Hello,

We are a specialist maker of machine-tending cells, sold through dealers to small workshops. We need a six-axis collaborative robot arm that loads heavy parts beside people without a fence. We expect to take 400 a year.

It must carry 15 kg, tool included, at a reach of 1441 mm from the first axis to the wrist centre. Allow load moments of 26 N m on the fourth and fifth axes and 11 N m on the sixth. Tool speed is 800 mm/s beside people and 1500 mm/s when a scanner watches the area. The base must turn at least 300°. Repeatability should be 0.05 mm.

The arm has to stop when any moving part of it presses on someone with 150 N. The safety function must meet ISO 10218-1, category 3, PL d.

Our cells fix the rest. The arm stands on four M16 anchors on a 290 mm square, and tools follow ISO 9409-1-63-4-M6. Below 500 mm, its fixed column must stay within 300 mm of the first axis. It may weigh 300 kg at most. Our cabinet supplies the servo power, 24 V and 6 bar air, all from the rear of the base, and average draw should be 1 kW. Air, six inputs and four outputs must be on hand at the elbow or beyond. The air carries coolant mist, so we ask for IP54.

Dealers send one technician, who must be able to change any motor on site without a hoist.

We are aiming at a works cost of €20,000 without the cabinet.

Regards,
Purchasing

---

**What hangs on the shoulder**

The 26 N m load moment puts a 15 kg load 177 mm from the wrist centre (26 / 147 N). With the arm stretched out level, that load is 1.54 m from the shoulder axis and asks 15 × 9.81 × 1.54 = 227 N m. I estimate the arm's own weight at another 355 N m, still to be weighed. So the shoulder must hold about 580 N m, and the elbow about 220 N m by the same sum.

For an emergency stop I allow 3000 N m of tilt at the base. Tipping across a corner, that puts 3000 / 0.41 = 7.3 kN on one anchor.

**Feeling a touch anywhere**

A torque sensor in each joint would need six sensors, each with two channels. A sensing skin would have to cover every moving cover and casting. One force sensor under the whole arm feels an outside push on any moving part and needs two boards in all. It can't feel a hand pinched between two links, as those forces cancel before they reach the base. The cost aim still decides for it, but that miss stays open until the gaps are changed and the wrist has its edge, as the check below says.

The sensor is a 42CrMo4 wheel with four spokes, 16 mm wide and 24 mm deep. In the worst direction 3000 N m loads two opposite spokes with 3000 / 0.205 = 14.6 kN each. That gives 1.5 × 14,600 / 384 = 57 MPa of shear and about 150 MPa of bending.

A push of 150 N at 1 m from the axis gives about 18 microstrain. The same push straight down the first axis gives only about 1, so I use semiconductor gauges. Every spoke has a bridge on each face. Each channel takes two faces of every spoke, so it reads all six loads by itself.

**Where the 1441 mm comes from**

The shoulder axis lies 75 mm ahead of the first axis, and the upper arm is 640 mm long. The forearm line runs 195 mm above the elbow, with 700 mm to the wrist centre: 75 + 640 + √(195² + 700²) = 1441.7 mm, rated as 1441. The upper arm hangs on one side of the turret, and the elbow travels 305°, less what the gaps against pinching take.

**Three heavy joints**

Cycloidal reducers with their own main bearings carry these joints.

- **J2:** a 2 kW motor gives 6.5 × 170 × 0.8 = 884 N m, held to the reducer's 784. The need is 580. The elbow's reducer size, rated 412 N m, would be too small. A spring balancer would add parts to a joint that already holds its load.
- **J3:** 3.2 × 105 × 0.8 = 268.8 N m against 220.
- **J1:** no weight acts about this axis. I estimate 80 kg m² with the arm stretched, so 490 N m reaches full speed in about 0.17 s.

J1 and J2 turn at 60°/s. With the arm stretched that is 1.05 × 1.44 = 1.51 m/s, at the wrist centre for J1 and at the tool flange for J2. At its motor's top speed J2 could deliver 784 × 3.08 = 2.4 kW; at 60°/s it is 0.8 kW, which helps to keep the average near 1 kW.

Unhardened steel pins stop J1 to J3. J1's meets 1225 / 0.141 = 8.7 kN at peak torque. It should bend before a casting breaks, which has to be tested.

**A slim wrist**

A motor on the tilt axis would add 148 mm to the side of the wrist. Instead, two 200 W motors lie side by side in the forearm and drive the wrist through spur and hypoid pairs. A bevel pair takes the last axis round the corner.

| Axis | Ratio | Rated | Needed |
|---|---|---|---|
| J4 | 61 | 62 N m | 26 N m |
| J5 | 100 | 38 N m | 26 N m |
| J6 | 49 | 18 N m, held by the bevel pair | 11 N m |

Crossed-roller bearings carry all three axes: 90 × 130, 60 × 76 and 70 × 86 mm. Shims set the tooth contact and backlash, which repeatability depends on.

**Iron below, aluminium above**

The floor plate, J1 base and turret are cast iron. From the shoulder outward the castings are A356-T6. The upper arm casting weighs about 10 kg by estimate. In iron it would weigh 2.7 times as much and take about 50 N m of the shoulder's margin.

At 400 a year, sand casting keeps the tooling cheap. It also allows the cored, closed section of the upper arm, which a steel die could not release. It asks for draft, core openings and machined seats. The large shrouds and shoulder covers are vacuum-formed ABS, which needs only one-sided moulds. The deep J3 and J4 motor covers and the forearm cover are injection-moulded. Sheet-metal pieces are laser-cut.

Motors, cycloidal reducers, lapped gear sets, bearings, seals and connectors are bought.

**Cables through a turning base**

A cable loop outside the column would have under 50 mm between the shroud's corners, 251 mm from the axis, and the 300 mm limit. An 18 mm trunk can't fold back in that. I take a hollow J1 reducer instead, with a fixed tube of 50 mm bore. Trunks of 18, 12 and 6 mm rise through it for power, signals and air. Grommets in base and turret grip them, so they twist only in between. The J1 motor therefore stands beside the axis and drives a centre gear.

A 19 mm harness then runs outside the upper arm to a box at the elbow, with an air outlet, seven inputs and five outputs. The wrist leads pass through the J4 bore.

**Mist and open seams**

Sealing every large cover would be costly, and their seams are 1 to 2 mm wide. So the motors, the harness junction, the buttons, the sensor box and the battery case are sealed themselves. An unrated battery case would let the mist reach the cells that keep the encoders' turn counts, so it's an IP65 one. Lip seals and O-rings close the gear rooms, and a foam gasket closes the forearm cover.

**Putting it together, and taking a motor out**

The sensor goes on the floor plate first, then a steel top plate on the sensor. Turret, J1 reducer and J1 base are joined on the bench and lowered onto that plate. Then follow the upper arm with both reducers, the J2 and J1 motors, elbow, forearm and wrist. Shrouds go on last, with a check that nothing rigid bridges the sensor.

Each motor comes out with its own gear, and the heaviest motor weighs 7.9 kg without it. The brakes are in the motors, so the arm must be propped before J2's or J3's is removed, and the tool taken off before J4's. J2's is fitted before J1's, so J1's may have to come out first. J4's needs its gear oil drained first. The J5 and J6 motors are screwed in from the front, so the wrist has to come off first, with its oil drained and its joint resealed.

**Check against the brief**

- **15 kg and load moments:** met at rated torque; J2 uses about 74% and J3 about 82%, on estimated masses.
- **Reach:** met, 1441 mm.
- **Speed:** met, 1.51 m/s with the arm stretched, at the wrist centre from J1 and at the tool flange from J2; the controller holds 800 mm/s beside people.
- **Base turn:** the axis meets it, with 340° against 300°; the trunks aren't shown to. They twist 170° each way over about 0.32 m, or 530° per metre, and torsion cables are usually rated for 180 to 360. They need a longer free run or a cable rated for this twist, and then a life test.
- **Repeatability:** to be tested. No joint has an encoder on its output. The J1 spur pair has 0.15 mm of play, which makes 0.15 / 72 / 32 × 1441 = 0.09 mm at the wrist centre. So that pair needs less play, or J1 must always come to its place from the same side.
- **Stop at 150 N:** missed for a hand pinched between two links, which the base can't feel. Before release, every gap that closes between two links must stay at least 120 mm wide, which clears an arm by ISO 13854, or be closed off so that no finger gets in; how much travel that costs J2 and J3 has to be worked out. Behind the wrist neither can be done, as the housing stands only 117 mm from the tilt axis and the flange sweeps between them, so a two-channel pressure-sensitive edge must stop the arm there. The flange ring passes about 30 mm from the housing; whether an edge that fits in there gives far enough for J5 to stop, and how its lead reaches the wrist junction, has to be worked out. The model still lacks both the widened or closed gaps and this edge. Any other touch is to be tested, first for a level push at the sensor's own height, as from a low, stretched arm: the spokes take most of it lengthwise, where the gauges are blind, so the signal is even weaker than for a push straight down the first axis. The trunks cross the sensor with slack, but their pull still reaches it.
- **ISO 10218-1, category 3, PL d:** two channels are provided; to be tested and assessed.
- **Anchors and tool flange:** met, with four 17.5 mm holes on a 290 mm square, and four M6 threads on a 63 mm circle.
- **Column:** met, about 265 mm at the rear bulge against 300.
- **Mass:** met, 255 kg against 300.
- **Average draw of 1 kW:** to be tested on a real cycle.
- **Supply and user ports:** met; power, signals and air plug in at the rear of the base, and air, seven inputs and five outputs are at the elbow.
- **IP54:** to be tested, first at the cap of the battery case on the panel, which is opened to change the cells.
- **Motor change without a hoist:** to be tested on a built arm. Every motor can be lifted by hand, but the job takes the prop, the oil work and the wrist work described.
- **Cost at 400 a year:** not costed; parts and labour must be added up against the €20,000 before release. The single sensor, sand castings and formed covers serve it.

Two further hazards stay open. The covers are hard and unpadded, so protection rests on the sensor and the speed limit. Before release, blows at 800 mm/s must be measured against the limits of ISO/TS 15066, and any part that exceeds them needs a soft pad, which adds cost and width. The wrist axes have no hard stops; only the controller keeps J4 from overtwisting its leads. J4 needs a stop that allows its 380°, which isn't in the model yet, and its leads, which twist 190° each way over about 0.3 m, or 630° per metre, need a longer free run or a rating for this twist.

design.py (build123d, millimetres) builds the pieces and their assembly, and ends with product, the parts list, where each made piece names the folder of its shop programs. Its other words: bodies: what moves as one, the first standing still; joins: how the copies of a body hold; joints: a tree, each at 0 in the pose drawn; couples: gears, screws, belts and cables; cables: drawn only; order: each copy with the way it comes from, and how far; show: about six seconds of the product at work; stands: false if it is held, hung or bolted down; mounted: what a wall, door or bench holds; yearly: how many are made in a year; spec: the ratings, loads, sizes and flows of such a product; drives: what moves each axis; tools: tool points with their payload; tolerances: datums, sizes and fits that matter, by piece. Part 1 of 5:

FILE: design.py
"""Six-axis collaborative arm, 15 kg, 1441 mm, on a force sensor in its base."""

import math
from bisect import bisect
from dataclasses import dataclass, replace
from functools import cache
from itertools import accumulate

from build123d import *


# ---------------------------------------------------------------- axes and pose
J2_X, J2_Z, UPPER_ARM, ELBOW_RISE, FOREARM, FLANGE_X = 75, 660, 640, 195, 700, 75
J1_POSE, J2_POSE, J3_POSE, J5_POSE = -15, -30, 11, 45
J1_RANGE, J2_RANGE, J3_RANGE = (-170, 170), (-60, 120), (-220, 85)
J4_RANGE, J5_RANGE, J6_RANGE = (-190, 190), (-140, 140), (-450, 450)

BASE = Location()
TURRET = Rot(0, 0, J1_POSE)
ARM = TURRET * Pos(J2_X, 0, J2_Z) * Rot(0, J2_POSE, 0)
ELBOW = ARM * Pos(0, 0, UPPER_ARM) * Rot(0, J3_POSE, 0)
FORE = ELBOW * Pos(0, 0, ELBOW_RISE)
WRIST = FORE * Pos(FOREARM, 0, 0) * Rot(0, J5_POSE, 0)

# Frames within a link. A level on SIDE counts toward the cable side (-y), a level on END along x.
TOP, SIDE, END, FLIP = Location(), Plane.XZ.location, Plane.YZ.location, Rot(180, 0, 0)
J2_AXIS = Pos(J2_X, 0, J2_Z) * SIDE
J3_AXIS = Pos(0, 0, UPPER_ARM) * SIDE
J4_AXIS = Pos(0, 0, ELBOW_RISE) * END
J5_AXIS = Pos(FOREARM, 0, 0) * SIDE

FIT, WIDE_FIT, TIGHT = 0.04, 0.15, 0.03  # play of a pilot, of a large milled one, and the grip of a seat on a pressed bearing
SEAT, NIP, SHIM = 0.01, 0.3, 0.5  # grip of a k5 bearing seat, the gap that lets a ring clamp a bearing, and the middle of each set of shims
SHIM_GAP, SHIM_PLAY, TICK = SHIM + 0.1, 0.4, 0.8  # a shimmed gear clears its hub even without a shim; play of a cut shim on what locates it; depth of the zero marks
CORD, FOAM = 1.5, (1.5, 1)  # O-rings round pilots; foam gaskets, free and squeezed
LEAD_IN, DRAFT = 0.5, 1.2  # chamfer of a pilot, least draft in degrees
SLOPE = math.tan(math.radians(DRAFT))
# Metric screws: pitch, clearance hole, counterbore, head of a cap screw, its socket
METRIC = {3: (0.5, 3.4, 6, 5.5, 2.5), 4: (0.7, 4.5, 8, 7, 3), 5: (0.8, 5.5, 10, 8.5, 4), 6: (1, 6.6, 11, 10, 5),
          8: (1.25, 9, 15, 13, 6), 10: (1.5, 11, 18, 16, 8), 12: (1.75, 13.5, 20, 18, 10), 16: (2, 17.5, 26, 24, 14)}

OIL_PLUG, SHOULDER_SCREW, CLINCH_NUT = (10, 8), (5, 4, 9), (5.4, 0.9, 7.9, 2)  # thread and length; shoulder, its length and head; shank and body, each with its height


# ---------------------------------------------------------------- sketches and features
def polar(radius, angle, about=(0, 0)):
    return about[0] + radius * math.cos(math.radians(angle)), about[1] + radius * math.sin(math.radians(angle))


def circle_of(count, radius, start=0):
    return [polar(radius, start + 360 * k / count) for k in range(count)]


def four(u, v):
    return [(u, v), (-u, v), (-u, -v), (u, -v)]


def both(*points):
    """The points and their mirror images across the first axis."""
    return [*points, *((u, -v, *rest) for u, v, *rest in reversed(points))]


def up(level):
    return Pos(0, 0, level)


def outline(corners, at=TOP):
    """A face with the corners (u, v) or (u, v, radius)."""
    spots, edges, runs = [Vector(c[0], c[1]) for c in corners], [], []
    for k, corner in enumerate(corners):
        here, radius = spots[k], corner[2] if len(corner) > 2 else 0
        back, on = (spots[k - 1] - here).normalized(), (spots[(k + 1) % len(spots)] - here).normalized()
        half = math.radians(back.get_angle(on)) / 2
        reach = radius / math.tan(half)
        runs.append((here + back * reach, here + on * reach, radius and here + (back + on).normalized() * (radius / math.sin(half) - radius)))
    for (_, last, _), (start, end, crown) in zip(runs[-1:] + runs, runs):
        edges.append(Edge.make_line(last, start))
        if crown != 0:
            edges.append(Edge.make_three_point_arc(start, crown, end))
    face = Face(Wire(edges))
    return at * (face if face.normal_at().Z > 0 else -face)


def pad(u0, u1, v0, v1, radius=0, at=TOP):
    return outline([(u0, v0, radius), (u1, v0, radius), (u1, v1, radius), (u0, v1, radius)], at)


def disc(d, at=TOP, about=(0, 0)):
    return at * Pos(*about) * Face(Wire.make_circle(d / 2))


def wrapped(circles, at=TOP):
    """A face stretched round the circles (u, v, radius), listed anticlockwise."""
    normals, edges = [], []
    for (u, v, r), (p, q, s) in zip(circles, circles[1:] + circles[:1]):
        normals.append(math.degrees(math.atan2(q - v, p - u) - math.acos((r - s) / math.hypot(p - u, q - v))))
    for k, (u, v, r) in enumerate(circles):
        start, sweep, (p, q, s) = normals[k - 1], (normals[k] - normals[k - 1]) % 360, circles[(k + 1) % len(circles)]
        edges.append(Edge.make_three_point_arc(*(polar(r, start + sweep * f, (u, v)) for f in (0, 0.5, 1))))
        edges.append(Edge.make_line(polar(r, normals[k], (u, v)), polar(s, normals[k], (p, q))))
    return at * Face(Wire(edges))


def prism(face, start, end, taper=0, mode=Mode.ADD):
    """Extrudes a face from one level above its plane to another."""
    normal = face.normal_at()
    return extrude(Pos(normal * start) * face, abs(end - start), dir=normal * math.copysign(1, end - start), taper=taper, mode=mode)


def stepped(outside, inside=(), edge=LEAD_IN):
    """Half section (radius, z) of a turned piece from steps (diameter, z0, z1), each list rising in z; outside corners are chamfered."""
    path = [(d / 2, z) for d, *ends in outside for z in ends]
    path += [(d / 2, z) for d, *ends in reversed(inside) for z in reversed(ends)] or [(0, path[-1][1]), (0, path[0][1])]
    points = []
    for a, b, c in zip(path[-1:] + path, path, path[1:] + path[:1]):
        convex = (b[0] - a[0]) * (c[1] - b[1]) - (b[1] - a[1]) * (c[0] - b[0]) > 0
        if edge and convex and b[0] and min(math.dist(a, b), math.dist(b, c)) > 2.5 * edge:
            points += [tuple(p + (q - p) * edge / math.dist(b, far) for p, q in zip(b, far)) for far in (a, c)]
        else:
            points.append(b)
    return points


def turn(section, at=TOP, mode=Mode.ADD):
    """Revolves a half section about the frame's z."""
    return revolve(outline(section, at * SIDE), Axis.Z.located(at), mode=mode)


def strip(path, thickness, radius, at):
    """Edge view of bent sheet that lies to the left of the path."""
    spots = [Vector(p) for p in path]
    ways = [(b - a).normalized() for a, b in zip(spots, spots[1:])]
    near, far = [], []
    for spot, a, b in zip(spots, ways[:1] + ways, ways + ways[-1:]):
        bend, left = a.cross(b).Z, Vector(-(a + b).Y, (a + b).X) / (1 + a.dot(b))
        radii = (0, 0) if abs(bend) < 1e-9 else (radius + thickness, radius) if bend > 0 else (radius, radius + thickness)
        near.append((spot.X, spot.Y, radii[0]))
        far.append(((spot + left * thickness).X, (spot + left * thickness).Y, radii[1]))
    return outline(near + far[::-1], at)


@dataclass(frozen=True)
class Holes:
    """Like holes in one face: their mouths, the way out of the metal, and steps (diameter, depth) from the mouth inward."""
    kind: str
    mouths: list
    out: Vector
    steps: tuple
    through: bool = False
    size: float = 0
    sunk: float = 0
    pitch: float = 0

    @property
    def seats(self):
        return [Plane(mouth - self.out * self.sunk, z_dir=self.out).location for mouth in self.mouths]

    def section(self):
        points, top = [(0, 0)], 0
        for d, depth in self.steps:
            lead = {"bored": LEAD_IN, "countersunk": 0.62 * self.size - (d - self.size) / 2}.get(self.kind, 0) * (top == 0)
            points += [(d / 2 + lead, 0), (d / 2, -lead)] if lead else [(d / 2, -top)]
            points.append((d / 2, -depth))
            top = depth
        drill_point = 0 if self.through or self.kind == "bored" else d / 2 / math.tan(math.radians(70))
        return points + [(0, -top - drill_point)]

    def threads(self):
        return [{"male": False, "d": self.size, "pitch": self.pitch, "from": mouth, "to": mouth - self.out * self.steps[0][1]} for mouth in self.mouths]


def on(frame, level, way, points=((0, 0),)):
    """Mouths on the frame's face at that level, which looks up (1) or down (-1) its z."""
    return [(frame * Pos(u, v, level)).position for u, v in points], Plane(frame).z_dir * way


def clear(where, size, depth, sunk=0, spot_face=0):
    _, hole, counterbore, _, _ = METRIC[size]
    return Holes("drilled", *where, ((spot_face or counterbore, sunk),) * bool(sunk) + ((hole, depth),), True, size, sunk)


def countersunk(where, size, depth):
    return Holes("countersunk", *where, ((METRIC[size][1], depth),), True, size)


def drilled(where, d, depth, through=True):
    return Holes("drilled", *where, ((d, depth),), through)


def tapped(where, size, depth, through=False, fine=0):
    pitch = fine or METRIC[size][0]
    return Holes("tapped", *where, ((size, depth),) + ((size - pitch, depth + 3 * pitch),) * (not through), through, size, 0, pitch)


def reamed(where, d, depth, through=False):
    return Holes("reamed", *where, ((d, depth),) + ((d - 0.2, depth + 1),) * (not through), through, d)


def bored(where, *steps, through=False):
    return Holes("bored", *where, steps, through)


def o_ring_step(pilot, gap=0):
    """The first step of a pilot bore: it holds an O-ring, which the flange squeezes by a fifth."""
    return pilot + 4, 0.8 * CORD - gap


def oil_port(where, depth):
    """A thread for a taper plug, and the way from it into the gear room."""
    return [tapped(where, OIL_PLUG[0], OIL_PLUG[1] + 1, fine=1), drilled(where, 6, depth, False)]


def shouldered(where, depth):
    """Holes for the shoulder screws that set the squeeze of a foam gasket."""
    return drilled(where, SHOULDER_SCREW[0] + 1, depth)


def cut(*groups):
    for holes in groups:
        cutter = Solid.revolve(outline(holes.section(), SIDE), 360, Axis.Z)
        add([Plane(mouth, z_dir=holes.out).location * cutter for mouth in holes.mouths], mode=Mode.SUBTRACT, clean=False)


@dataclass(frozen=True)
class Mark:
    """A V-groove along the frame's x. Each axis has one on both of its links: they stand in line at zero, to a tenth of a motor's turn, so a lost turn count can be set again."""
    at: Location
    start: float
    end: float


def engrave(mark):
    wide = TICK + 1
    prism(outline([(0, -TICK), (wide, 1), (-wide, 1)], mark.at * END), mark.start, mark.end, mode=Mode.SUBTRACT)
    for run in (mark.start, mark.end):
        turn([(0, -TICK), (wide, 1), (0, 1)], mark.at * Pos(run, 0) * Rot(0, 0, 90), Mode.SUBTRACT)


def threads_of(*groups):
    return [thread for holes in groups if holes.kind == "tapped" for thread in holes.threads()]


def gear_face(module, teeth, at=TOP):
    """Involute teeth, 20 degrees, the first on +x."""
    pitch, pressure = module * teeth / 2, math.radians(20)
    base, tip, root = pitch * math.cos(pressure), pitch + module, pitch - 1.25 * module
    involute = lambda r: math.tan(a := math.acos(min(base / r, 1))) - a
    half = lambda r: math.degrees((math.pi / 2 - BACKLASH / 2) / teeth + involute(pitch) - involute(r))
    foot, edges = max(base, pitch - 0.9 * module), []
    flank, heel = (foot, (foot + tip) / 2, tip), half(foot) + math.degrees(0.17 * module / root)
    for k in range(teeth):
        a, b = 360 * k / teeth, 360 * (k + 1) / teeth
        edges += [Edge.make_line(polar(root, a - heel), polar(foot, a - half(foot))),
                  Edge.make_three_point_arc(*(polar(r, a - half(r)) for r in flank)),
                  Edge.make_three_point_arc(*(polar(tip, a + f * half(tip)) for f in (-1, 0, 1))),
                  Edge.make_three_point_arc(*(polar(r, a + half(r)) for r in flank[::-1])),
                  Edge.make_line(polar(foot, a + half(foot)), polar(root, a + heel)),
                  Edge.make_three_point_arc(polar(root, a + heel), polar(root, (a + b) / 2), polar(root, b - heel))]
    return at * Face(Wire(edges))


def meshed(wheel_at, pinion_at, pinion_teeth):
    """Places for a wheel that points a tooth at its pinion, and for the pinion that offers it a gap."""
    angle = math.degrees(math.atan2(pinion_at[1] - wheel_at[1], pinion_at[0] - wheel_at[0]))
    return Pos(*wheel_at) * Rot(0, 0, angle), Pos(*pinion_at) * Rot(0, 0, angle + 180 + 180 / pinion_teeth)


# ---------------------------------------------------------------- flowing bodies
def section_at(x, y0, y1, z0, z1, fullness, mid, slope):
    """The outline across X at x: y0 to y1 wide at height mid, z0 to z1 high; both halves lean in from mid by slope."""
    y, half, edges = (y0 + y1) / 2, (y1 - y0) / 2, []
    for high, power in zip((z1 - mid, z0 - mid), fullness):
        lean = min(slope * abs(high), 0.6 * half)
        turns = [k * math.pi / 400 for k in range(401)]
        rise = [abs(math.sin(t)) ** (2 / power) if 0 < k < 400 else 0 for k, t in enumerate(turns)]
        fine = [Vector(x, y + (half - lean * r) * math.copysign(abs(math.cos(t)) ** (2 / power), math.cos(t)), mid + high * r) for t, r in zip(turns, rise)]
        run = [0, *accumulate((b - a).length for a, b in zip(fine, fine[1:]))]
        spots = [(bisect(run, s := run[-1] * k / 12) - 1, s) for k in range(1, 12)]
        points = [fine[0], *(fine[i] + (fine[i + 1] - fine[i]) * ((s - run[i]) / (run[i + 1] - run[i])) for i, s in spots), fine[-1]]
        ways = [Vector(0, -lean, way * high).normalized() * (run[-1] / 12) for way in (1, -1)]
        edges.append(Edge.make_spline(points, ways, parameters=list(range(13)), scale=False))
    return Wire(edges)


def domed(row, depth, mid):
    """Rows that close an end over that depth."""
    x, y0, y1, z0, z1 = row
    y = (y0 + y1) / 2
    return [(x + depth * (1 - math.sqrt(1 - f * f)), y + (y0 - y) * f, y + (y1 - y) * f, mid + (z0 - mid) * f, mid + (z1 - mid) * f)
            for f in (0.12, 0.2, 0.3, 0.4, 0.5, 0.6, 0.7, 0.8, 0.87, 0.93, 0.97, 0.99, 1)]


def evened(rows, count=40):
    """Rows at even steps, on curves that pass through the given ones and never overshoot them."""
    steps = [math.hypot(b[0] - a[0], max(abs(v - u) for u, v in zip(a[1:], b[1:]))) for a, b in zip(rows, rows[1:])]
    rates = [[(v - u) / h for u, v in zip(a, b)] for a, b, h in zip(rows, rows[1:], steps)]
    slopes = [rates[0], *([2 * p * q / (p + q) if p * q > 0 else 0 for p, q in zip(a, b)] for a, b in zip(rates, rates[1:])), rates[-1]]
    out = []
    for i in range(count):
        s, k = i * sum(steps) / (count - 1), 0
        while k < len(steps) - 1 and s > steps[k]:
            s, k = s - steps[k], k + 1
        t, h = s / steps[k], steps[k]
        out.append([(1 + 2 * t) * (1 - t) ** 2 * a + t * (1 - t) ** 2 * h * p + t * t * (3 - 2 * t) * b + t * t * (t - 1) * h * q
                    for a, b, p, q in zip(rows[k], rows[k + 1], slopes[k], slopes[k + 1])])
    return out


def flowing(rows, domes, fullness, mid, at, wall=0):
    """A smooth solid along X through rows (x, y0, y1, z0, z1), domed at both ends; with a wall, the room inside it."""
    rows = [(x, y0 + wall, y1 - wall, z0 + wall, z1 - wall) for x, y0, y1, z0, z1 in rows]
    first, last = (rows[0][0] + wall, *rows[0][1:]), (rows[-1][0] - wall, *rows[-1][1:])
    rows = evened(domed(first, domes[0] - wall, mid) + rows[1:-1] + domed(last, wall - domes[1], mid)[::-1])
    near = [(rows[max(k - 1, 0)], rows[min(k + 1, len(rows) - 1)]) for k in range(len(rows))]
    steep = [min(math.hypot(1, max(abs(b[1] - a[1]), abs(b[2] - a[2])) / (b[0] - a[0])), 4) for a, b in near]
    return Solid.make_loft([at * section_at(*row, fullness, mid, 2 * SLOPE * s) for row, s in zip(rows, steep)])


# ---------------------------------------------------------------- bought parts
BACKLASH = 0.1  # of the module, in each pair
KEYS = {8: (2, 1), 11: (4, 1.8), 15: (5, 2.3), 16: (5, 2.3), 19: (6, 2.8)}  # DIN 6885: shaft, key width, depth in the hub


def key_on(shaft, start, end):
    width, depth = KEYS[shaft]
    prism(pad(shaft / 4, shaft / 2 + depth - 0.2, -width / 2, width / 2), start, end)


def keyway_in(shaft, start, end):
    width, depth = KEYS[shaft]
    prism(pad(0, shaft / 2 + depth, -width / 2, width / 2), start, end, mode=Mode.SUBTRACT)


@cache
def make_screw(standard, size, length):
    _, _, _, head, socket = METRIC[size]
    r, tip, (shoulder, long, wide) = size / 2, 0.12 * size, SHOULDER_SCREW
    crown = {"ISO4762": [(r, 0), (head / 2, 0), (head / 2, 0.9 * size), (head / 2 - 0.1 * size, size), (0, size)],
             "ISO7380": [(r, 0), (0.95 * size, 0), (0.95 * size, 0.1 * size), (0.8 * size, 0.32 * size), (0.4 * size, 0.55 * size), (0, 0.55 * size)],
             "ISO10642": [(r, -0.62 * size), (1.12 * size, 0), (0, 0)],
             "ISO7379": [(r, -long), (shoulder / 2, -long), (shoulder / 2, 0), (wide / 2, 0), (wide / 2, 0.9 * size), (wide / 2 - 0.1 * size, size), (0, size)]}[standard]
    with BuildPart() as screw:
        turn([(0, -length), (r - tip, -length), (r, tip - length), *crown])
        top = crown[-1][1]
        prism(outline(circle_of(6, socket / (1.73 if standard == "ISO4762" else 2.2))), top, top - 0.45 * size, mode=Mode.SUBTRACT)
    return screw.part


@cache
def make_ring(bore, outside, width):
    """A washer, shim, sleeve or cap."""
    with BuildPart() as ring:
        turn(stepped([(outside, 0, width)], [(bore, 0, width)] if bore else (), edge=0))
    return ring.part


@cache
def make_dowel(d, length):
    with BuildPart() as dowel:
        turn(stepped([(d, 0, length)], edge=d / 10))
    return dowel.part


PIN_GRIP = 0.02


@cache
def make_diamond_pin(d, length):
    """Its shank is p6, tight in a reamed H7 hole. Its head is relieved, so that it bears along y only."""
    with BuildPart() as dowel:
        turn(stepped([(d + PIN_GRIP, 0, length / 2 - 0.5), (0.75 * d, length / 2 - 0.5, length / 2 + 0.5), (d, length / 2 + 0.5, length)], edge=d / 10))
        for angle in (0, 180):
            prism(outline(both((d, 0.7 * d), (0.11 * d, 0.7 * d), (0.11 * d, 0.48 * d), (0.38 * d, 0.1 * d)), Rot(0, 0, angle)), length / 2, length, mode=Mode.SUBTRACT)
    return dowel.part


@cache
def make_inner_ring(bore, outside, width):
    """The inner ring of a bearing, with its rolling elements as a band."""
    land, race = bore + (outside - bore) * 0.32, bore + (outside - bore) * 0.7
    with BuildPart() as ring:
        turn(stepped([(land, 0, width * 0.25), (race - 0.06, width * 0.25, width * 0.75), (land, width * 0.75, width)], [(bore, 0, width)], edge=0))
    return ring.part


@cache
def make_outer_ring(bore, outside, width):
    land, race, side = bore + (outside - bore) * 0.55, bore + (outside - bore) * 0.7, width * 0.25 - 0.03
    with BuildPart() as ring:
        turn(stepped([(outside, 0, width)], [(land, 0, side), (race, side, width - side), (land, width - side, width)], edge=0))
    return ring.part


@cache
def make_lip_seal(bore, outside, width):
    r, rim = bore / 2, outside / 2
    with BuildPart() as seal:
        turn([(r + 1, 0), (rim, 0), (rim, width), (rim - 1, width), (rim - 1, 1.2), (r + 1.8, 1.2), (r + 1.5, width - 0.6), (r, width - 1), (r, width - 1.6)])
    return seal.part


@cache
def make_o_ring(bore, cord):
    with BuildPart() as ring:
        Torus((bore + cord) / 2, cord / 2)
    return ring.part


def make_oil_plug():
    """DIN 906; its taper thread is drawn straight"""
    d, length = OIL_PLUG
    with BuildPart() as plug:
        turn(stepped([(d, -length, 0)]))
        prism(outline(circle_of(6, 2.89)), 0, -length / 2, mode=Mode.SUBTRACT)
    return plug.part


def make_clinch_nut():
    shank, sunk, body, height = CLINCH_NUT
    with BuildPart() as nut:
        turn(stepped([(shank, -sunk, 0), (body, 0, height)], [(4, -sunk, height)], edge=0))
    return nut.part


@dataclass(frozen=True)
class Stop:
    """An unhardened pull dowel, pressed that deep into a cast boss; a cast lug of the other link meets its end. It bears the drive's peak torque. In a crash it bends before a casting breaks, and is renewed."""
    d: float
    length: float
    depth: float
    reach: float = 11  # of its end along the lug

    @property
    def lever(self):
        """From the boss to the lug."""
        return self.length - self.depth - self.reach

    def holes(self, where):
        return reamed(where, self.d, self.depth)

    def pin(self):
        with BuildPart() as pin:
            turn(stepped([(self.d + PIN_GRIP, 0, self.length)], edge=1))
            cut(drilled(on(TOP, self.length, 1), 8.5, 16, False))
        return up(-self.depth) * pin.part


@dataclass(frozen=True)
class Motor:
    """An AC servomotor with a shaft seal and sealed plugs; its flange face is z = 0, the shaft points up and the plugs stand on +x. Usual catalogue sizes"""
    name: str
    flange: float
    plate: float
    pilot: float
    bolt_circle: float
    screw: int
    shaft: int
    shaft_length: float
    lengths: tuple  # to the end of stator, brake and encoder
    grams: tuple  # stator, rotor, brake, encoder
    end_screw: int
    from_front: bool = False

    @property
    def bolts(self):
        return circle_of(4, self.bolt_circle / 2, 45)

    @property
    def holes(self):
        return tapped(on(TOP, 0, 1, self.bolts), self.screw, self.plate, True) if self.from_front else clear(on(TOP, -self.plate, -1, self.bolts), self.screw, self.plate)

    @property
    def end_hole(self):
        return tapped(on(TOP, self.shaft_length, 1), self.end_screw, 3 * self.end_screw)

    @property
    def rotor(self):
        return round(0.58 * self.flange)

    @property
    def plug(self):
        return min(round(0.25 * self.flange), 18)

    def case(self):
        half, corner = self.flange / 2, (self.bolt_circle - METRIC[self.screw][3]) / 2 * math.sqrt(2) - self.flange / 2 - 1.5
        return outline(both((half, corner), (corner, half), (-corner, half), (-half, corner)))

    def socket(self, encoder, end):
        """The middle of the power or the encoder plug's front (1) or rear (-1) face."""
        level = -self.lengths[1] - 1 - self.plug / 2 if encoder else -0.7 * self.lengths[0]
        return self.flange / 2 + self.plug * 0.3, self.plug * (0.55 if encoder else -0.55), level + end * self.plug / 2

    def add_plug(self, encoder):
        _, across, rear = self.socket(encoder, -1)
        prism(pad(0.32 * self.flange, self.flange / 2 + self.plug * 0.6, across - self.plug / 2, across + self.plug / 2, 1), rear, rear + self.plug)


PILOT_HEIGHT, SHOULDER = 3, 4
BIG_MOTOR = Motor("AC servomotor 2 kW 6.5 N m 5000 rpm, IP67, with 8 N m brake and absolute encoder", 110, 12, 95, 130, 8, 19, 52, (108, 140, 165), (4700, 1700, 1200, 300), 6)
ELBOW_MOTOR = Motor("AC servomotor 1 kW 3.2 N m 5000 rpm, IP67, with 4 N m brake and absolute encoder", 90, 10, 70, 100, 6, 16, 40, (96, 126, 150), (2500, 900, 700, 250), 5)
ROLL_MOTOR = Motor("AC servomotor 400 W 1.27 N m 5000 rpm, IP67, with 1.3 N m brake and absolute encoder", 60, 7, 50, 70, 5, 11, 24, (62, 80, 96), (800, 300, 300, 100), 4)
WRIST_MOTOR = Motor("AC servomotor 200 W 0.64 N m 6000 rpm, IP67, with 0.8 N m brake and absolute encoder", 42, 7, 30, 46, 4, 8, 15, (104, 128, 148), (570, 200, 140, 60), 3, True)


@cache
def make_stator(m):
    with BuildPart() as stator:
        prism(pad(-m.flange / 2, m.flange / 2, -m.flange / 2, m.flange / 2, m.flange / 14), 0, -m.plate)
        prism(m.case(), -m.plate, -m.lengths[0])
        prism(disc(m.pilot), 0, PILOT_HEIGHT)
        m.add_plug(False)
        journal, room = m.shaft + 4.06, m.rotor + 1
        turn(stepped([(journal, -m.lengths[0], m.plate - m.lengths[0]), (room, m.plate - m.lengths[0], -m.plate), (journal, -m.plate, PILOT_HEIGHT)], edge=0), mode=Mode.SUBTRACT)
        cut(m.holes)
    return stator.part


@cache
def make_rotor(m):
    with BuildPart() as rotor:
        rear, front = m.plate - m.lengths[0] + 0.1, -m.plate - 0.1
        turn(stepped([(m.shaft + 4, -m.lengths[1] - 8, rear), (m.rotor, rear, front), (m.shaft + 4, front, SHOULDER), (m.shaft, SHOULDER, m.shaft_length)], edge=0.3))
        prism(disc(m.rotor), -m.lengths[0] - 4, -m.lengths[0] - 7)  # brake disc
        key_on(m.shaft, SHOULDER + 1.5, m.shaft_length - 1.5)
        cut(m.end_hole)
    return rotor.part


@cache
def make_brake(m):
    with BuildPart() as brake:
        prism(m.case(), -m.lengths[0], -m.lengths[1])
        turn(stepped([(m.shaft + 6, -m.lengths[1], -m.lengths[0] - 7.2), (m.rotor + 2, -m.lengths[0] - 7.2, -m.lengths[0])], edge=0), mode=Mode.SUBTRACT)
    return brake.part


@cache
def make_encoder(m):
    with BuildPart() as encoder:
        turn([(0, -m.lengths[2]), (0.38 * m.flange, -m.lengths[2], 4), (0.4 * m.flange, -m.lengths[1]), (0, -m.lengths[1])])
        m.add_plug(True)
        prism(disc(m.shaft + 6), -m.lengths[1], -m.lengths[1] - 9, mode=Mode.SUBTRACT)
    return encoder.part


@dataclass(frozen=True)
class Reducer:
    """A cycloidal reducer with its own main bearings and seal; the carrier's face is z = 0. The castings on its two sides close its gear room. Usual catalogue sizes"""
    name: str
    ratio: int
    carrier: float
    body: float
    flange: float
    flange_levels: tuple
    length: float
    hollow: float
    carrier_screws: tuple  # count, radius, first angle, size
    case_screws: tuple
    case_pin_angle: float
    grams: tuple  # carrier, case, input

    @property
    def carrier_bolts(self):
        return circle_of(*self.carrier_screws[:3])

    @property
    def case_bolts(self):
        return circle_of(*self.case_screws[:3])

    @property
    def carrier_pin(self):
        return [polar(self.carrier_screws[1], self.carrier_screws[2] - 180 / self.carrier_screws[0])]

    @property
    def case_pin(self):
        return [polar(self.case_screws[1], self.case_pin_angle)]

    @property
    def carrier_holes(self):
        return tapped(on(TOP, 0, -1, self.carrier_bolts), self.carrier_screws[3], 2 * self.carrier_screws[3])

    @property
    def o_rings(self):
        """Bore and level of the O-rings in the carrier's and the case's face."""
        return (2 * self.carrier_screws[1] - 2 * self.carrier_screws[3] + 2, O_RING * 0.28), (self.body + 2, self.flange_levels[1] - O_RING * 0.28)

    @property
    def flange_thickness(self):
        return self.flange_levels[1] - self.flange_levels[0]


PIN, PIN_LENGTH, O_RING = 8, 16, 2  # the dowels that clock each flange, and the cord that seals it
J1_REDUCER = Reducer("hollow cycloidal reducer size 50C, 32:1, 490 N m", 32, 140, 180, 222, (54, 74), 78, 76, (6, 52, 30, 12), (8, 102, 1, 10), 23.5, (7600, 6300, 1100))
J2_REDUCER = Reducer("cycloidal reducer size 80N, 170:1, 784 N m", 170, 150, 166, 204, (46, 59), 64, 34, (8, 62, 22.5, 10), (12, 93, 10, 8), -5, (6400, 2600, 300))
J3_REDUCER = Reducer("cycloidal reducer size 42N, 105:1, 412 N m", 105, 112, 136, 172, (34, 50), 55, 28, (8, 46, 22.5, 8), (8, 78, -18, 6), 229.5, (3400, 2700, 200))
J3_OUTER_BOLTS, J3_INNER_BOLTS = J3_REDUCER.case_bolts[:5], J3_REDUCER.case_bolts[5:]  # three lie under the arm's body, so their screws are turned round
J1_CASE_HOLES = [clear(on(TOP, J1_REDUCER.flange_levels[0], -1, J1_REDUCER.case_bolts), 10, J1_REDUCER.flange_thickness)]
J2_CASE_HOLES = [clear(on(TOP, J2_REDUCER.flange_levels[0], -1, J2_REDUCER.case_bolts), 8, J2_REDUCER.flange_thickness)]
J3_CASE_HOLES = [clear(on(TOP, J3_REDUCER.flange_levels[0], -1, J3_INNER_BOLTS), 6, J3_REDUCER.flange_thickness),
                 tapped(on(TOP, J3_REDUCER.flange_levels[1], 1, J3_OUTER_BOLTS), 6, J3_REDUCER.flange_thickness, True)]


def o_ring_groove(bore, face, way):
    turn(stepped([(bore + 2.7 * O_RING, *sorted((face, face - way * 0.78 * O_RING)))], [(bore, *sorted((face, face - way * 0.78 * O_RING)))], edge=0), mode=Mode.SUBTRACT)


def make_carrier(r):
    with BuildPart() as carrier:
        top = r.length - 4
        turn(stepped([(r.carrier, 0, 16), (r.carrier + 8, 16, top - 6), (r.carrier, top - 6, top)],
                     [(r.hollow + 0.1, 0, 29.9), (r.hollow + 6.2, 29.9, 40.1), (r.hollow + 0.1, 40.1, top)], edge=0.3))
        o_ring_groove(r.o_rings[0][0], 0, -1)
        cut(r.carrier_holes, reamed(on(TOP, 0, -1, r.carrier_pin), PIN, PIN_LENGTH / 2))
    return carrier.part


def make_case(r, holes, web=True):
    with BuildPart() as case:
        low, high = r.flange_levels
        turn(stepped([(r.body, 6, low), (r.flange, low, high), (r.body, high, r.length)],
                     [(r.carrier + 0.1, 6, 15.95), (r.carrier + 8.1, 15.95, r.length - 9.95), (r.carrier + 0.1, r.length - 9.95, r.length)]))
        if web:
            prism(disc(r.carrier + 2).cut(disc(r.hollow - 4), *(disc(r.carrier / 4, about=spot) for spot in circle_of(6, r.carrier / 3))).face(), r.length - 3, r.length)
        o_ring_groove(r.o_rings[1][0], high, 1)
        cut(*holes, reamed(on(TOP, high, 1, r.case_pin), PIN, PIN_LENGTH / 2))
    return case.part


INPUT_WEB = 6


def make_input_gear(r, motor, motor_level):
    """The reducer's input gear, bored and keyed for the motor and screwed against the shoulder of its shaft; drawn without teeth"""
    start, web, end = motor_level + SHOULDER, motor_level + motor.shaft_length + 1, r.length - 3.5
    _, hole, counterbore, _, _ = METRIC[motor.end_screw]
    with BuildPart() as gear:
        turn(stepped([(r.hollow, start, end)], [(motor.shaft, start, web), (hole, web, web + INPUT_WEB), (counterbore, web + INPUT_WEB, end)], edge=0.3))
        keyway_in(motor.shaft, start, web)
    return gear.part


@dataclass(frozen=True)
class Hypoid:
    """A lapped hypoid pair: the ring's face, the pinion's root, the offset of their axes and the depth of the ring's teeth. The pinion's shank is as thick as its tips; its head is drawn at the root, without teeth"""
    ring: tuple
    head: float
    offset: float
    depth: float

    @property
    def tips(self):
        return self.head + 2 * (MESH_GAP + self.depth - 0.25)

    @property
    def reach(self):
        """From the ring's axis to the pinion's tip and to its heel."""
        return tuple(round(math.sqrt((d / 2) ** 2 - self.offset ** 2)) for d in self.ring)


J4_HYPOID, WRIST_HYPOID = Hypoid((116, 144), 19, 25, 3), Hypoid((68, 90), 10, 22, 2)
MESH_GAP = 0.5
J4_SPIRAL, J5_SPIRAL, J6_SPIRAL = 54, -51, 25  # the ring gears' spiral angles at the middle of the face; the sign is the hand, which the side of the pinion's offset sets


def ring_teeth(inner, outer, level, depth, count, spiral):
    """Spiral tooth spaces in the face of a ring gear."""
    lean = (inner + outer) / 2 * math.sin(math.radians(spiral))
    sweep, gap = math.degrees(math.asin(lean / (inner - 2)) - math.asin(lean / (outer + 2))), 90 / count
    for k in range(count):
        a = 360 * k / count
        yield outline([polar(inner / 2 - 1, a - gap), polar(outer / 2 + 1, a + sweep - gap), polar(outer / 2 + 1, a + sweep + gap), polar(inner / 2 - 1, a + gap)], up(level + min(depth, 0)))


def cut_teeth(inner, outer, level, depth, count, spiral):
    add([Solid.extrude(face, (0, 0, abs(depth))) for face in ring_teeth(inner, outer, level, depth, count, spiral)], mode=Mode.SUBTRACT, clean=False)


# ---------------------------------------------------------------- floor plate and force sensor
FOOTPRINT, FOOT, FOOT_HEIGHT, PLATE_TOP, ANCHORS = 346, 58, 14, 38, 290
NECK, NECK_BORE, BRIM, BRIM_LEVELS, BRIM_PILOT = 230, 146, 294, (78, 112), 3
SENSOR_Z, SENSOR_RING, SENSOR_HUB, SENSOR_PILOT = BRIM_LEVELS[1], (240, 290), (90, 170), 120
# The spokes are shear beams: 3000 N m in an emergency stop gives them 60 MPa of shear and 150 of bending; 150 N gives 1 microstrain along J1, and 18 at 1 m from it.
SENSOR_LEVELS, SPOKES, SPOKE, SPOKE_FILLET = (32, 56, 68, 72), 4, 16, 9  # underside of the spokes, their top, the hub's face, its pilot
TOP_PLATE, TOP_PLATE_Z, TOP_PLATE_THICKNESS = 284, SENSOR_Z + SENSOR_LEVELS[2], 39
RING_BOLTS, HUB_BOLTS, BASE_BOLTS = circle_of(8, 133, 22.5), circle_of(8, 73, 22.5), four(112, 112)
RING_PIN, HUB_PIN, BASE_PINS = [(133, 0)], [(73, 0)], [(80, 124), (-70, -124)]
BRACKET_BOLTS, PANEL_BOLTS, EARTH_BOLT = four(10, 165), [(-165, 85), (-165, -85)], (-142, 100)

FLOOR_HOLES = [clear(on(TOP, PLATE_TOP, 1, four(ANCHORS / 2, ANCHORS / 2)), 16, PLATE_TOP, 1.5, 34),  # for the anchors
               tapped(on(TOP, SENSOR_Z, 1, RING_BOLTS), 12, 22), reamed(on(TOP, SENSOR_Z, 1, RING_PIN), PIN, PIN_LENGTH / 2),
               tapped(on(TOP, PLATE_TOP, 1, [*BRACKET_BOLTS, *PANEL_BOLTS, EARTH_BOLT]), 5, PLATE_TOP - FOOT_HEIGHT, True)]


def floor_plate_casting(stock=0):
    half, relief, (under, top) = FOOTPRINT / 2, FOOTPRINT / 2 - FOOT, BRIM_LEVELS
    with BuildPart() as plate:
        prism(pad(-half, half, -half, half, 12), PLATE_TOP, -stock, taper=DRAFT)
        for angle in (0, 90):
            prism(pad(-relief, relief, -half - 20, half + 20, at=Rot(0, 0, angle)), -stock, FOOT_HEIGHT, taper=5, mode=Mode.SUBTRACT)
        pilot = (SENSOR_RING[0] - WIDE_FIT) / 2
        crown = [(BRIM / 2, top + BRIM_PILOT + stock)] if stock else [(BRIM / 2, top), (pilot, top), (pilot, top + BRIM_PILOT - LEAD_IN), (pilot - LEAD_IN, top + BRIM_PILOT)]
        turn([(0, PLATE_TOP - 5), (NECK / 2 + 12, PLATE_TOP - 5), (NECK / 2 + 12, PLATE_TOP), (NECK / 2, PLATE_TOP, 10), (NECK / 2, under, 10),
              (BRIM / 2 + 0.8, under, 3), *crown, (0, crown[-1][1])])
        prism(disc(NECK_BORE), 0, 2 * top, mode=Mode.SUBTRACT)
    return plate.part


def make_floor_plate():
    with BuildPart() as plate:
        add(floor_plate_casting())
        cut(*FLOOR_HOLES)
    return plate.part


SENSOR_SECTION = stepped([(SENSOR_RING[1], 0, SENSOR_LEVELS[1]), (SENSOR_HUB[1], *SENSOR_LEVELS[1:3]), (SENSOR_PILOT - WIDE_FIT, *SENSOR_LEVELS[2:])],
                         [(SENSOR_RING[0], 0, SENSOR_LEVELS[0]), (SENSOR_HUB[0], SENSOR_LEVELS[0], SENSOR_LEVELS[3])])
SENSOR_HOLES = [clear(on(TOP, SENSOR_LEVELS[1], 1, RING_BOLTS), 12, SENSOR_LEVELS[1], 13), tapped(on(TOP, SENSOR_LEVELS[2], 1, HUB_BOLTS), 12, 22),
                reamed(on(TOP, SENSOR_LEVELS[2], 1, HUB_PIN), PIN, PIN_LENGTH / 2), reamed(on(TOP, 0, -1, RING_PIN), PIN, PIN_LENGTH / 2 + 1)]
GAUGE, THERMISTOR, BRIDGE_OHMS = (10, 8, 2), (4, 4, 2), 1000
GAUGE_RADIUS, GAUGE_Z, SPOKE_DEPTH = (SENSOR_RING[0] + SENSOR_HUB[1]) / 4, SENSOR_Z + sum(SENSOR_LEVELS[:2]) / 2, SENSOR_LEVELS[1] - SENSOR_LEVELS[0]
SPOKE_PLACES = [Rot(0, 0, 45 + 360 * k / SPOKES) * Pos(GAUGE_RADIUS, 0, GAUGE_Z) for k in range(SPOKES)]
# Each face of each spoke carries one bridge with its grids at 45 degrees: it reads shear, and is blind to the spoke's stretch by heat. The flanks read the upright shear, top and underside the level one.
# The first channel has the top and one flank of all four spokes, the second the underside and the other flank, so that each reads all six loads by itself.
SPOKE_FACES = [Rot(-90 * k, 0, 0) * up((SPOKE if k % 2 else SPOKE_DEPTH) / 2) for k in range(4)]
GAUGE_PLACES = [spoke * face for face in SPOKE_FACES for spoke in SPOKE_PLACES]
THERMISTOR_PLACES = [SPOKE_PLACES[1 + k] * SPOKE_FACES[2 * k] * Pos(GAUGE[0], 0) for k in range(2)]


def sensor_windows():
    with BuildSketch() as windows:
        Circle(SENSOR_RING[0] / 2 - 2)
        Circle(SENSOR_HUB[1] / 2 + 2, mode=Mode.SUBTRACT)
        for angle in (45, 135):
            Rectangle(SENSOR_RING[1], SPOKE, rotation=angle, mode=Mode.SUBTRACT)
        fillet(windows.vertices(), SPOKE_FILLET)
    return windows.sketch


def make_sensor_body():
    with BuildPart() as sensor:
        turn(SENSOR_SECTION)
        extrude(sensor_windows(), SENSOR_LEVELS[1], mode=Mode.SUBTRACT)
        cut(*SENSOR_HOLES)
    return sensor.part


def make_patch(size):
    """A potted gauge or thermistor."""
    with BuildPart() as patch:
        Box(*size, align=(Align.CENTER, Align.CENTER, Align.MIN))
    return patch.part


TOP_PLATE_HOLES = [clear(on(TOP, TOP_PLATE_THICKNESS, 1, HUB_BOLTS), 12, TOP_PLATE_THICKNESS, 22), tapped(on(TOP, TOP_PLATE_THICKNESS, 1, BASE_BOLTS), 16, TOP_PLATE_THICKNESS, True),
                   reamed(on(TOP, TOP_PLATE_THICKNESS, 1, BASE_PINS), PIN, PIN_LENGTH / 2), bored(on(TOP, 0, -1), (SENSOR_PILOT, 5)), reamed(on(TOP, 0, -1, HUB_PIN), PIN, PIN_LENGTH / 2 + 1)]


def top_plate_outline():
    return pad(-TOP_PLATE / 2, TOP_PLATE / 2, -TOP_PLATE / 2, TOP_PLATE / 2, 30)


def make_sensor_top_plate():
    with BuildPart() as plate:
        prism(top_plate_outline(), 0, TOP_PLATE_THICKNESS)
        cut(*TOP_PLATE_HOLES)
    return plate.part


# ---------------------------------------------------------------- J1 base
J1_BASE_Z, J1_FOOT, J1_FOOT_TOP, J1_DECK = TOP_PLATE_Z + TOP_PLATE_THICKNESS, 280, 246, (372, 400)
J1_CONE, J1_WALL, REAR_BLOCK = (120, 102), 26, 100
J1_FACE, TUBE, TUBE_FLANGE, TUBE_TOP = J1_DECK[1] - 4, (50, 56), (80, 5), 534
TUBE_BOLTS, CABLE_PORT = circle_of(4, 34.5, 45), (50, 276)
J1_STOP, J1_STOP_RADIUS, J1_HORN = Stop(20, 75, 40), 141, (-166, -114, 40, 446)  # the horn's ends, half width and top
J1_DRAIN = (60, 385, 34, 104.5)  # angle, level, inner and outer radius
TRUNKS, TRUNK_GROMMET, PORT_GROMMET_X = [(18, (0, 9)), (12, (0, -10)), (6, (13, -3))], 10, -112  # power, signals and air, each with its lane in the tube
BOX_Z, BOX_X = 354, -J1_FOOT / 2
BOX_AT = Pos(BOX_X, 0, BOX_Z) * Plane((0, 0, 0), (0, -1, 0), (-1, 0, 0)).location
BOX_BOLTS = [(-32, 0), (32, 0)]
J1_BASE_HOLES = {
    "top": [bored(on(TOP, J1_DECK[1], 1), (J1_REDUCER.carrier, J1_DECK[1] - J1_FACE), (TUBE[1], J1_DECK[1] - J1_DECK[0]), through=True),
            reamed(on(TOP, J1_FACE, 1, J1_REDUCER.carrier_pin), PIN, PIN_LENGTH / 2 + 1),
            drilled(on(TOP, J1_FACE, 1, [polar(J1_DRAIN[2], J1_DRAIN[0])]), 6, J1_FACE - J1_DRAIN[1] + 4, False)],
    "horn": [J1_STOP.holes(on(TOP, J1_HORN[3], 1, [(-J1_STOP_RADIUS, 0)]))],
    "tube": [bored(on(TOP, J1_DECK[0], -1), o_ring_step(TUBE[1]))],
    "drain": oil_port(on(Rot(0, 0, J1_DRAIN[0]) * END, J1_DRAIN[3], 1, [(0, J1_DRAIN[1])]), J1_DRAIN[3] - J1_DRAIN[2] - 1),
    "foot": [clear(on(TOP, J1_FOOT_TOP, 1, BASE_BOLTS), 16, J1_FOOT_TOP - J1_BASE_Z, 2, 30)],
    "under": [reamed(on(TOP, J1_BASE_Z, -1, BASE_PINS), PIN, PIN_LENGTH / 2 + 1),
              clear(on(TOP, J1_DECK[0], -1, J1_REDUCER.carrier_bolts), 12, J1_FACE - J1_DECK[0]), tapped(on(TOP, J1_DECK[0], -1, TUBE_BOLTS), 4, 9)],
    "rear": [tapped(on(BOX_AT, 0, 1, BOX_BOLTS), 5, 10)]}


def j1_base_room(stock=0):
    low, high = (r - J1_WALL for r in J1_CONE)
    roof, ring = J1_DECK[0] - stock, high - 9
    return [(0, J1_BASE_Z - 20), (low + 3, J1_BASE_Z - 20), (high + 2, J1_DECK[0] + 4, 4), (ring, J1_DECK[0] + 4), (ring - 3, J1_DECK[0]), *[(ring - 3, roof)] * bool(stock), (0, roof)]


def j1_horn_outline():
    return pad(*J1_HORN[:2], -J1_HORN[2], J1_HORN[2], 12)


def j1_base_casting(stock=0):
    half, top = J1_FOOT / 2, J1_DECK[1] + stock
    with BuildPart() as base:
        prism(pad(-half, half, -half, half, 28), J1_FOOT_TOP, J1_BASE_Z - stock, taper=DRAFT)
        turn([(0, J1_FOOT_TOP - 4), (J1_CONE[0] + 12, J1_FOOT_TOP - 4), (J1_CONE[0] + 12, J1_FOOT_TOP), (J1_CONE[0], J1_FOOT_TOP, 10), (J1_CONE[1], top), (0, top)])
        prism(pad(0.5 - half, -60, -REAR_BLOCK / 2, REAR_BLOCK / 2, 8), J1_FOOT_TOP - 1, top, taper=DRAFT)
        prism(pad(-half - stock, -100, -REAR_BLOCK / 2 + 8, REAR_BLOCK / 2 - 8), BOX_Z - 15, BOX_Z + 15)
        prism(j1_horn_outline(), J1_DECK[1], J1_HORN[3] + stock, taper=DRAFT)
        turn(j1_base_room(stock), mode=Mode.SUBTRACT)
        prism(disc(CABLE_PORT[0], END, (0, CABLE_PORT[1])), -60, -half - 10, mode=Mode.SUBTRACT)
        prism(disc(TUBE[1] - 8), J1_DECK[0] - 10, top, mode=Mode.SUBTRACT)
    return base.part


def make_j1_base():
    with BuildPart() as base:
        add(j1_base_casting())
        cut(*sum(J1_BASE_HOLES.values(), []))
    return base.part


TUBE_TRACK, TUBE_HOLES = (TUBE[1] - FIT, 0, TUBE_TOP - J1_DECK[0]), clear(on(TOP, -TUBE_FLANGE[1], -1, TUBE_BOLTS), 4, TUBE_FLANGE[1])
TUBE_SECTION = stepped([(TUBE_FLANGE[0], -TUBE_FLANGE[1], 0), TUBE_TRACK], [(TUBE[0], -TUBE_FLANGE[1], TUBE_TRACK[2])])


def make_cable_tube():
    with BuildPart() as tube:
        turn(TUBE_SECTION)
        cut(TUBE_HOLES)
    return tube.part


def make_trunk_grommet(hole):
    """The slits from its rim to each cable aren't drawn. One in the J1 base and one in the turret grip the trunks, so that they twist only between the two."""
    with BuildPart() as grommet:
        turn(stepped([(hole + 0.4, 0, TRUNK_GROMMET)]))
        cut(*(drilled(on(TOP, TRUNK_GROMMET, 1, [lane]), d, TRUNK_GROMMET) for d, lane in TRUNKS))
    return grommet.part

# ---------------------------------------------------------------- sensor electronics
BOX, BOX_WALL, BOX_FLOOR, LID = (170, 84, 28), 5, 4, SHOULDER_SCREW[1] - FOAM[1]
BOARD, BOARD_THICKNESS, STANDOFF = (72, 56), 1.6, 8
BOARD_PLACES = [Pos(-38, 0, BOX_FLOOR + STANDOFF), Pos(38, 0, BOX_FLOOR + STANDOFF)]
BOARD_BOLTS, LID_BOLTS = four(BOARD[0] / 2 - 4.5, BOARD[1] / 2 - 4.5), four(BOX[0] / 2 - 6, BOX[1] / 2 - 6)
STANDOFF_SPOTS = [(place.position.X + u, v) for place in BOARD_PLACES for u, v in BOARD_BOLTS]
BOARD_PLUGS, PLUG_ROW = (-12, 17), -21  # for the bridges and for the link
GLAND_SPOTS, GLAND_LEVEL = [place.position.X + u for place in BOARD_PLACES for u in BOARD_PLUGS], 18
BOX_HOLES = [clear(on(TOP, BOX_FLOOR, 1, BOX_BOLTS), 5, BOX_FLOOR), tapped(on(TOP, BOX_FLOOR, 1, STANDOFF_SPOTS), 3, BOX_FLOOR, True),
             tapped(on(TOP, BOX[2], 1, LID_BOLTS), 4, 10)]
GLAND_HOLES = tapped(on(SIDE, BOX[1] / 2, 1, [(u, GLAND_LEVEL) for u in GLAND_SPOTS]), 12, BOX_WALL, True, 1.5)
LID_HOLES = shouldered(on(TOP, LID, 1, LID_BOLTS), LID)
BOARD_HOLES = replace(drilled(on(TOP, BOARD_THICKNESS, 1, BOARD_BOLTS), 3.2, BOARD_THICKNESS), size=3)


def box_outline():
    return pad(-BOX[0] / 2, BOX[0] / 2, -BOX[1] / 2, BOX[1] / 2, 5)


def box_room():
    u, v = BOX[0] / 2 - BOX_WALL, BOX[1] / 2 - BOX_WALL
    return outline([(a, b, 7) for a, b in both((u, v - 11), (u - 11, v), (11 - u, v), (-u, v - 11))])


def make_sensor_box():
    with BuildPart() as box:
        prism(box_outline(), 0, BOX[2])
        prism(box_room(), BOX_FLOOR, BOX[2], mode=Mode.SUBTRACT)
        cut(*BOX_HOLES, GLAND_HOLES)
    return box.part


def make_sensor_box_lid():
    with BuildPart() as lid:
        prism(box_outline(), 0, LID)
        cut(LID_HOLES)
    return lid.part


def make_sensor_box_gasket():
    with BuildPart() as gasket:
        prism(box_outline().cut(box_room()).face(), 0, FOAM[0])
        cut(LID_HOLES)
    return gasket.part


def make_sensor_board():
    with BuildPart() as board:
        prism(pad(-BOARD[0] / 2, BOARD[0] / 2, -BOARD[1] / 2, BOARD[1] / 2), 0, BOARD_THICKNESS)
        cut(BOARD_HOLES)
    return board.part


STANDOFF_THREAD = tapped(on(TOP, STANDOFF, 1), 3, 5.5)


def make_standoff():
    with BuildPart() as standoff:
        prism(outline(circle_of(6, 3.17)), 0, STANDOFF)
        prism(disc(3), 0, 0.5 - BOX_FLOOR)
        cut(STANDOFF_THREAD)
    return standoff.part


def make_cable_gland():
    with BuildPart() as gland:
        turn([(0, -BOX_WALL), (GLAND_HOLES.size / 2, -BOX_WALL), (GLAND_HOLES.size / 2, 0), (6.8, 0), (6.8, 15, 3), (0, 15)])
        prism(outline(circle_of(6, 8.1)), 0, 3)
        prism(disc(5), -BOX_WALL, 15, mode=Mode.SUBTRACT)
    return gland.part


# ---------------------------------------------------------------- shrouds
SHROUD_WALL, SHROUD_HALF, SHROUD_LEVELS, SEAM = 3, 187, (26, 198, 513), 0.5  # foot, seam and top
BULLET, BULLET_START, BULLET_BEND, BULLET_LEAN, FLARE = 251, 268, 380, 22, 7
BULGE_FACE, BULGE_APEX, BULGE_DOME, BULGE_ROOT, BULGE_SPREAD = -215, (-247, 400), 440, -70, 0.33
BULGE = [(90, 510, 24), (154, 420, 70), (124, 285, 90), (90, 248, 24)]  # one side of its outline: y, z, radius
SHROUD_SCREWS, SCREW_PAIR, BRACKET_SHEET, BRACKET_HALF = (156, 234, 466), 12, 4, 18
VENTS = [(30 * k - 105, 218) for k in range(8)]
PANEL_X, PANEL_HALF, PANEL_TOP, PANEL_SHEET = -191, 98, 174, 2


def bullet_radius(z, wall=0):
    """Of the cone at the top of the shroud."""
    lean = math.radians(BULLET_LEAN)
    return BULLET - BULLET_BEND * (1 - math.cos(lean)) - (z - BULLET_START - BULLET_BEND * math.sin(lean)) * math.tan(lean) - wall / math.cos(lean)


def shroud_plan(half, z):
    """The square of a shroud; its sides fall away from the seam, for draft."""
    return outline([(half, half - half * SLOPE), (0, half), (-half, half - half * SLOPE), (-half, half * SLOPE - half), (0, -half), (half, half * SLOPE - half)], up(z))


def flared(z, wall=0):
    return SHROUD_HALF + (z - SHROUD_LEVELS[1]) * math.tan(math.radians(FLARE)) - wall / math.cos(math.radians(FLARE))


@cache
def lower_shroud_body(wall):
    with BuildPart() as body:
        prism(shroud_plan(SHROUD_HALF - wall, 0), 0, SHROUD_LEVELS[1] + 20)
        prism(disc(2 * (BULLET - wall)), 0, SHROUD_LEVELS[1] + 20, mode=Mode.INTERSECT)
        fillet([e for e in body.edges().filter_by(Axis.Z) if abs(e.center().X) > 1], 12 - wall)
    return body.part


@cache
def upper_shroud_body(wall, bulged):
    low, high = SHROUD_LEVELS[1] - 20, SHROUD_LEVELS[2] + 20
    knee = BULLET_START + BULLET_BEND * math.tan(math.radians(BULLET_LEAN / 2))
    with BuildPart() as body:
        turn([(0, low), (BULLET - wall, low), (BULLET - wall, knee - wall * math.tan(math.radians(BULLET_LEAN / 2)), BULLET_BEND - wall), (bullet_radius(high, wall), high), (0, high)], Rot(0, 0, 45))
        for foot, head in zip(*(shroud_plan(flared(z, wall), z).outer_wire().order_edges() for z in (low, high))):
            split(bisect_by=Plane(foot @ 0, z_dir=(foot % 0).cross(head @ 0 - foot @ 0)), keep=Keep.BOTTOM)
        rounds = [edge for face in body.faces() if face.geom_type != GeomType.PLANE for edge in face.edges()]
        fillet([edge for face in body.faces().filter_by(GeomType.PLANE) if abs(face.normal_at().Z) < 0.5 for edge in face.edges() if edge in rounds], 12 - wall)
        if bulged:
            add(bulge(wall))
    return body.part


def bulge(wall):
    sections = []
    for x in (BULGE_APEX[0] - 1, BULGE_ROOT):
        run = x - BULGE_FACE
        side = [(y + run * BULGE_SPREAD, z + run * SLOPE * (z - BULGE_APEX[1]) / 110, radius) for y, z, radius in BULGE]
        face = outline(side + [(-y, z, radius) for y, z, radius in side[::-1]], END * up(x))
        sections.append(Face(face.outer_wire().offset_2d(-wall * 1.03)) if wall else face)
    with BuildPart() as hump:
        loft(sections, ruled=True)
        with Locations((BULGE_APEX[0] + BULGE_DOME, 0, BULGE_APEX[1])):
            Sphere(BULGE_DOME - wall, mode=Mode.INTERSECT)
        fillet(hump.faces().filter_by(GeomType.SPHERE).edges(), 7 - wall)
    return hump.part


def bracket_path():
    """The outer face of a shroud bracket (y, z), from its foot up."""
    edge, top = BRACKET_HALF * SLOPE, SHROUD_SCREWS[2] + 12
    on_cone = lambda z: math.sqrt(bullet_radius(z, SHROUD_WALL) ** 2 - BRACKET_HALF ** 2) - 0.02
    on_flare = lambda z: flared(z, SHROUD_WALL) - edge
    knee = top - (on_flare(top) - on_cone(top)) / (math.tan(math.radians(FLARE)) + math.tan(math.radians(BULLET_LEAN)))
    wall = SHROUD_HALF - SHROUD_WALL - edge
    return [(155, PLATE_TOP), (wall, PLATE_TOP), (wall, SHROUD_LEVELS[1] + (wall - on_flare(SHROUD_LEVELS[1])) / math.tan(math.radians(FLARE))), (on_flare(knee), knee), (on_cone(top), top)]


def on_bracket(row, across):
    """A frame on the bracket's outer face at one row of screws, z outward."""
    (y0, z0), (y1, z1) = bracket_path()[row + 1:row + 3]
    y = y0 + (y1 - y0) * (SHROUD_SCREWS[row] - z0) / (z1 - z0)
    return Plane((across, y, SHROUD_SCREWS[row]), (1, 0, 0), (0, z1 - z0, y0 - y1)).location


SCREW_LIFT = (0.2, 0.2, 0.65)  # the shroud stands this far off the bracket's flat at each row of screws
BRACKET_THREADS = [tapped(on(on_bracket(row, 0), 0, 1, [(-SCREW_PAIR, 0), (SCREW_PAIR, 0)]), 4, BRACKET_SHEET, True) for row in range(3)]
BRACKET_HOLES = clear(on(TOP, PLATE_TOP + BRACKET_SHEET, 1, BRACKET_BOLTS[:2]), 5, BRACKET_SHEET)


def shroud_holes(rows, way):
    return [clear(on(Rot(0, 0, angle) * on_bracket(row, way * side * SCREW_PAIR), SHROUD_WALL + SCREW_LIFT[row], 1), 4, SHROUD_WALL + 1)
            for row in rows for angle, side in ((0, 1), (180, -1))]


VENT_HOLES = drilled(on(END, -flared(VENTS[0][1]) - 1, -1, VENTS), 6, SHROUD_WALL + 2)


def shroud_half(outer, inner, low, high, way, holes):
    with BuildPart() as shroud:
        add(outer)
        add(inner, mode=Mode.SUBTRACT)
        prism(pad(way * SEAM, way * 300, -300, 300), low, high, mode=Mode.INTERSECT)
        cut(*holes)
    return shroud.part


def make_lower_front_shroud():
    return shroud_half(lower_shroud_body(0), lower_shroud_body(SHROUD_WALL), SHROUD_LEVELS[0], SHROUD_LEVELS[1] - 1, 1, shroud_holes([0], 1))


def panel_notch():
    return pad(-PANEL_HALF - 2, PANEL_HALF + 2, 0, PANEL_TOP + 2, 4, END)


def make_lower_rear_shroud():
    with BuildPart() as shroud:
        add(shroud_half(lower_shroud_body(0), lower_shroud_body(SHROUD_WALL), SHROUD_LEVELS[0], SHROUD_LEVELS[1] - 1, -1, shroud_holes([0], -1)))
        prism(panel_notch(), -SHROUD_HALF - 5, -SHROUD_HALF + 10, mode=Mode.SUBTRACT)
    return shroud.part


def make_upper_front_shroud():
    return shroud_half(upper_shroud_body(0, False), upper_shroud_body(SHROUD_WALL, False), SHROUD_LEVELS[1] + 1, SHROUD_LEVELS[2], 1, shroud_holes([1, 2], 1))


def make_upper_rear_shroud():
    return shroud_half(upper_shroud_body(0, True), upper_shroud_body(SHROUD_WALL, True), SHROUD_LEVELS[1] + 1, SHROUD_LEVELS[2], -1, shroud_holes([1, 2], -1) + [VENT_HOLES])


# Both screws of a lower shroud lie on one line. A strip inside each of its seam edges bears on the bracket's edge above and below them, so the shroud can't tip, and its holes meet the threads
SHROUD_STOP, SHROUD_STOP_LEVELS = (20, BRACKET_SHEET), (50, 192)
SHROUD_STOP_X = BRACKET_HALF + SHROUD_STOP[0] / 2 + SHROUD_STOP[1] * SLOPE
SHROUD_STOP_PLACES = [Rot(0, 0, half) * Pos(0, side * (SHROUD_HALF - SHROUD_WALL)) * Rot(0, 0, -side * DRAFT) * Pos(SHROUD_STOP_X, -side * SHROUD_STOP[1] / 2)
                      for half in (0, 180) for side in (1, -1)]


def make_shroud_stop():
    with BuildPart() as stop:
        prism(pad(-SHROUD_STOP[0] / 2, SHROUD_STOP[0] / 2, -SHROUD_STOP[1] / 2, SHROUD_STOP[1] / 2), *SHROUD_STOP_LEVELS)
    return stop.part


def make_shroud_bracket():
    with BuildPart() as bracket:
        prism(strip(bracket_path(), BRACKET_SHEET, BRACKET_SHEET, END), -BRACKET_HALF, BRACKET_HALF)
        cut(BRACKET_HOLES, *BRACKET_THREADS)
    return bracket.part


# ---------------------------------------------------------------- connector panel
PANEL_PATH = [(PANEL_X + 14, PANEL_TOP), (PANEL_X, PANEL_TOP), (PANEL_X, PLATE_TOP), (-156, PLATE_TOP)]
PANEL_AT = Plane((PANEL_X, 0, 0), (0, -1, 0), (-1, 0, 0)).location
CONNECTOR_HEIGHT, CONNECTOR_SPOTS, CONNECTOR_PITCH = 52, [(-34, 128), (26, 128)], 68
CONNECTORS = [(width, CONNECTOR_HEIGHT, 13, 34) for width in (54, 42)]  # power and signal: body, height outside, depth inside
CONNECTOR_PINS = [(6, 6, 7, 2.4), (8, 9, 4, 1)]  # columns, rows, pitch, diameter
BATTERY_CASE, BATTERY_SPOT, BATTERY_PITCH = (112, 30, 8, 58), (0, 60), 128
AIR_SPOT, AIR_THREADS = (74, 128), (16, 6)  # thread lengths of the inlet and the outlet
CONNECTOR_BOLTS, BATTERY_BOLTS = [(0, CONNECTOR_PITCH / 2), (0, -CONNECTOR_PITCH / 2)], [(BATTERY_PITCH / 2, 0), (-BATTERY_PITCH / 2, 0)]
PANEL_WINDOWS = [*zip(CONNECTOR_SPOTS, CONNECTORS), (BATTERY_SPOT, BATTERY_CASE)]
PANEL_NUTS = drilled(on(PANEL_AT, 0, 1, [(u + p, v + q) for u, v in CONNECTOR_SPOTS for p, q in CONNECTOR_BOLTS] + [(p, BATTERY_SPOT[1]) for p, _ in BATTERY_BOLTS]), CLINCH_NUT[0], PANEL_SHEET)
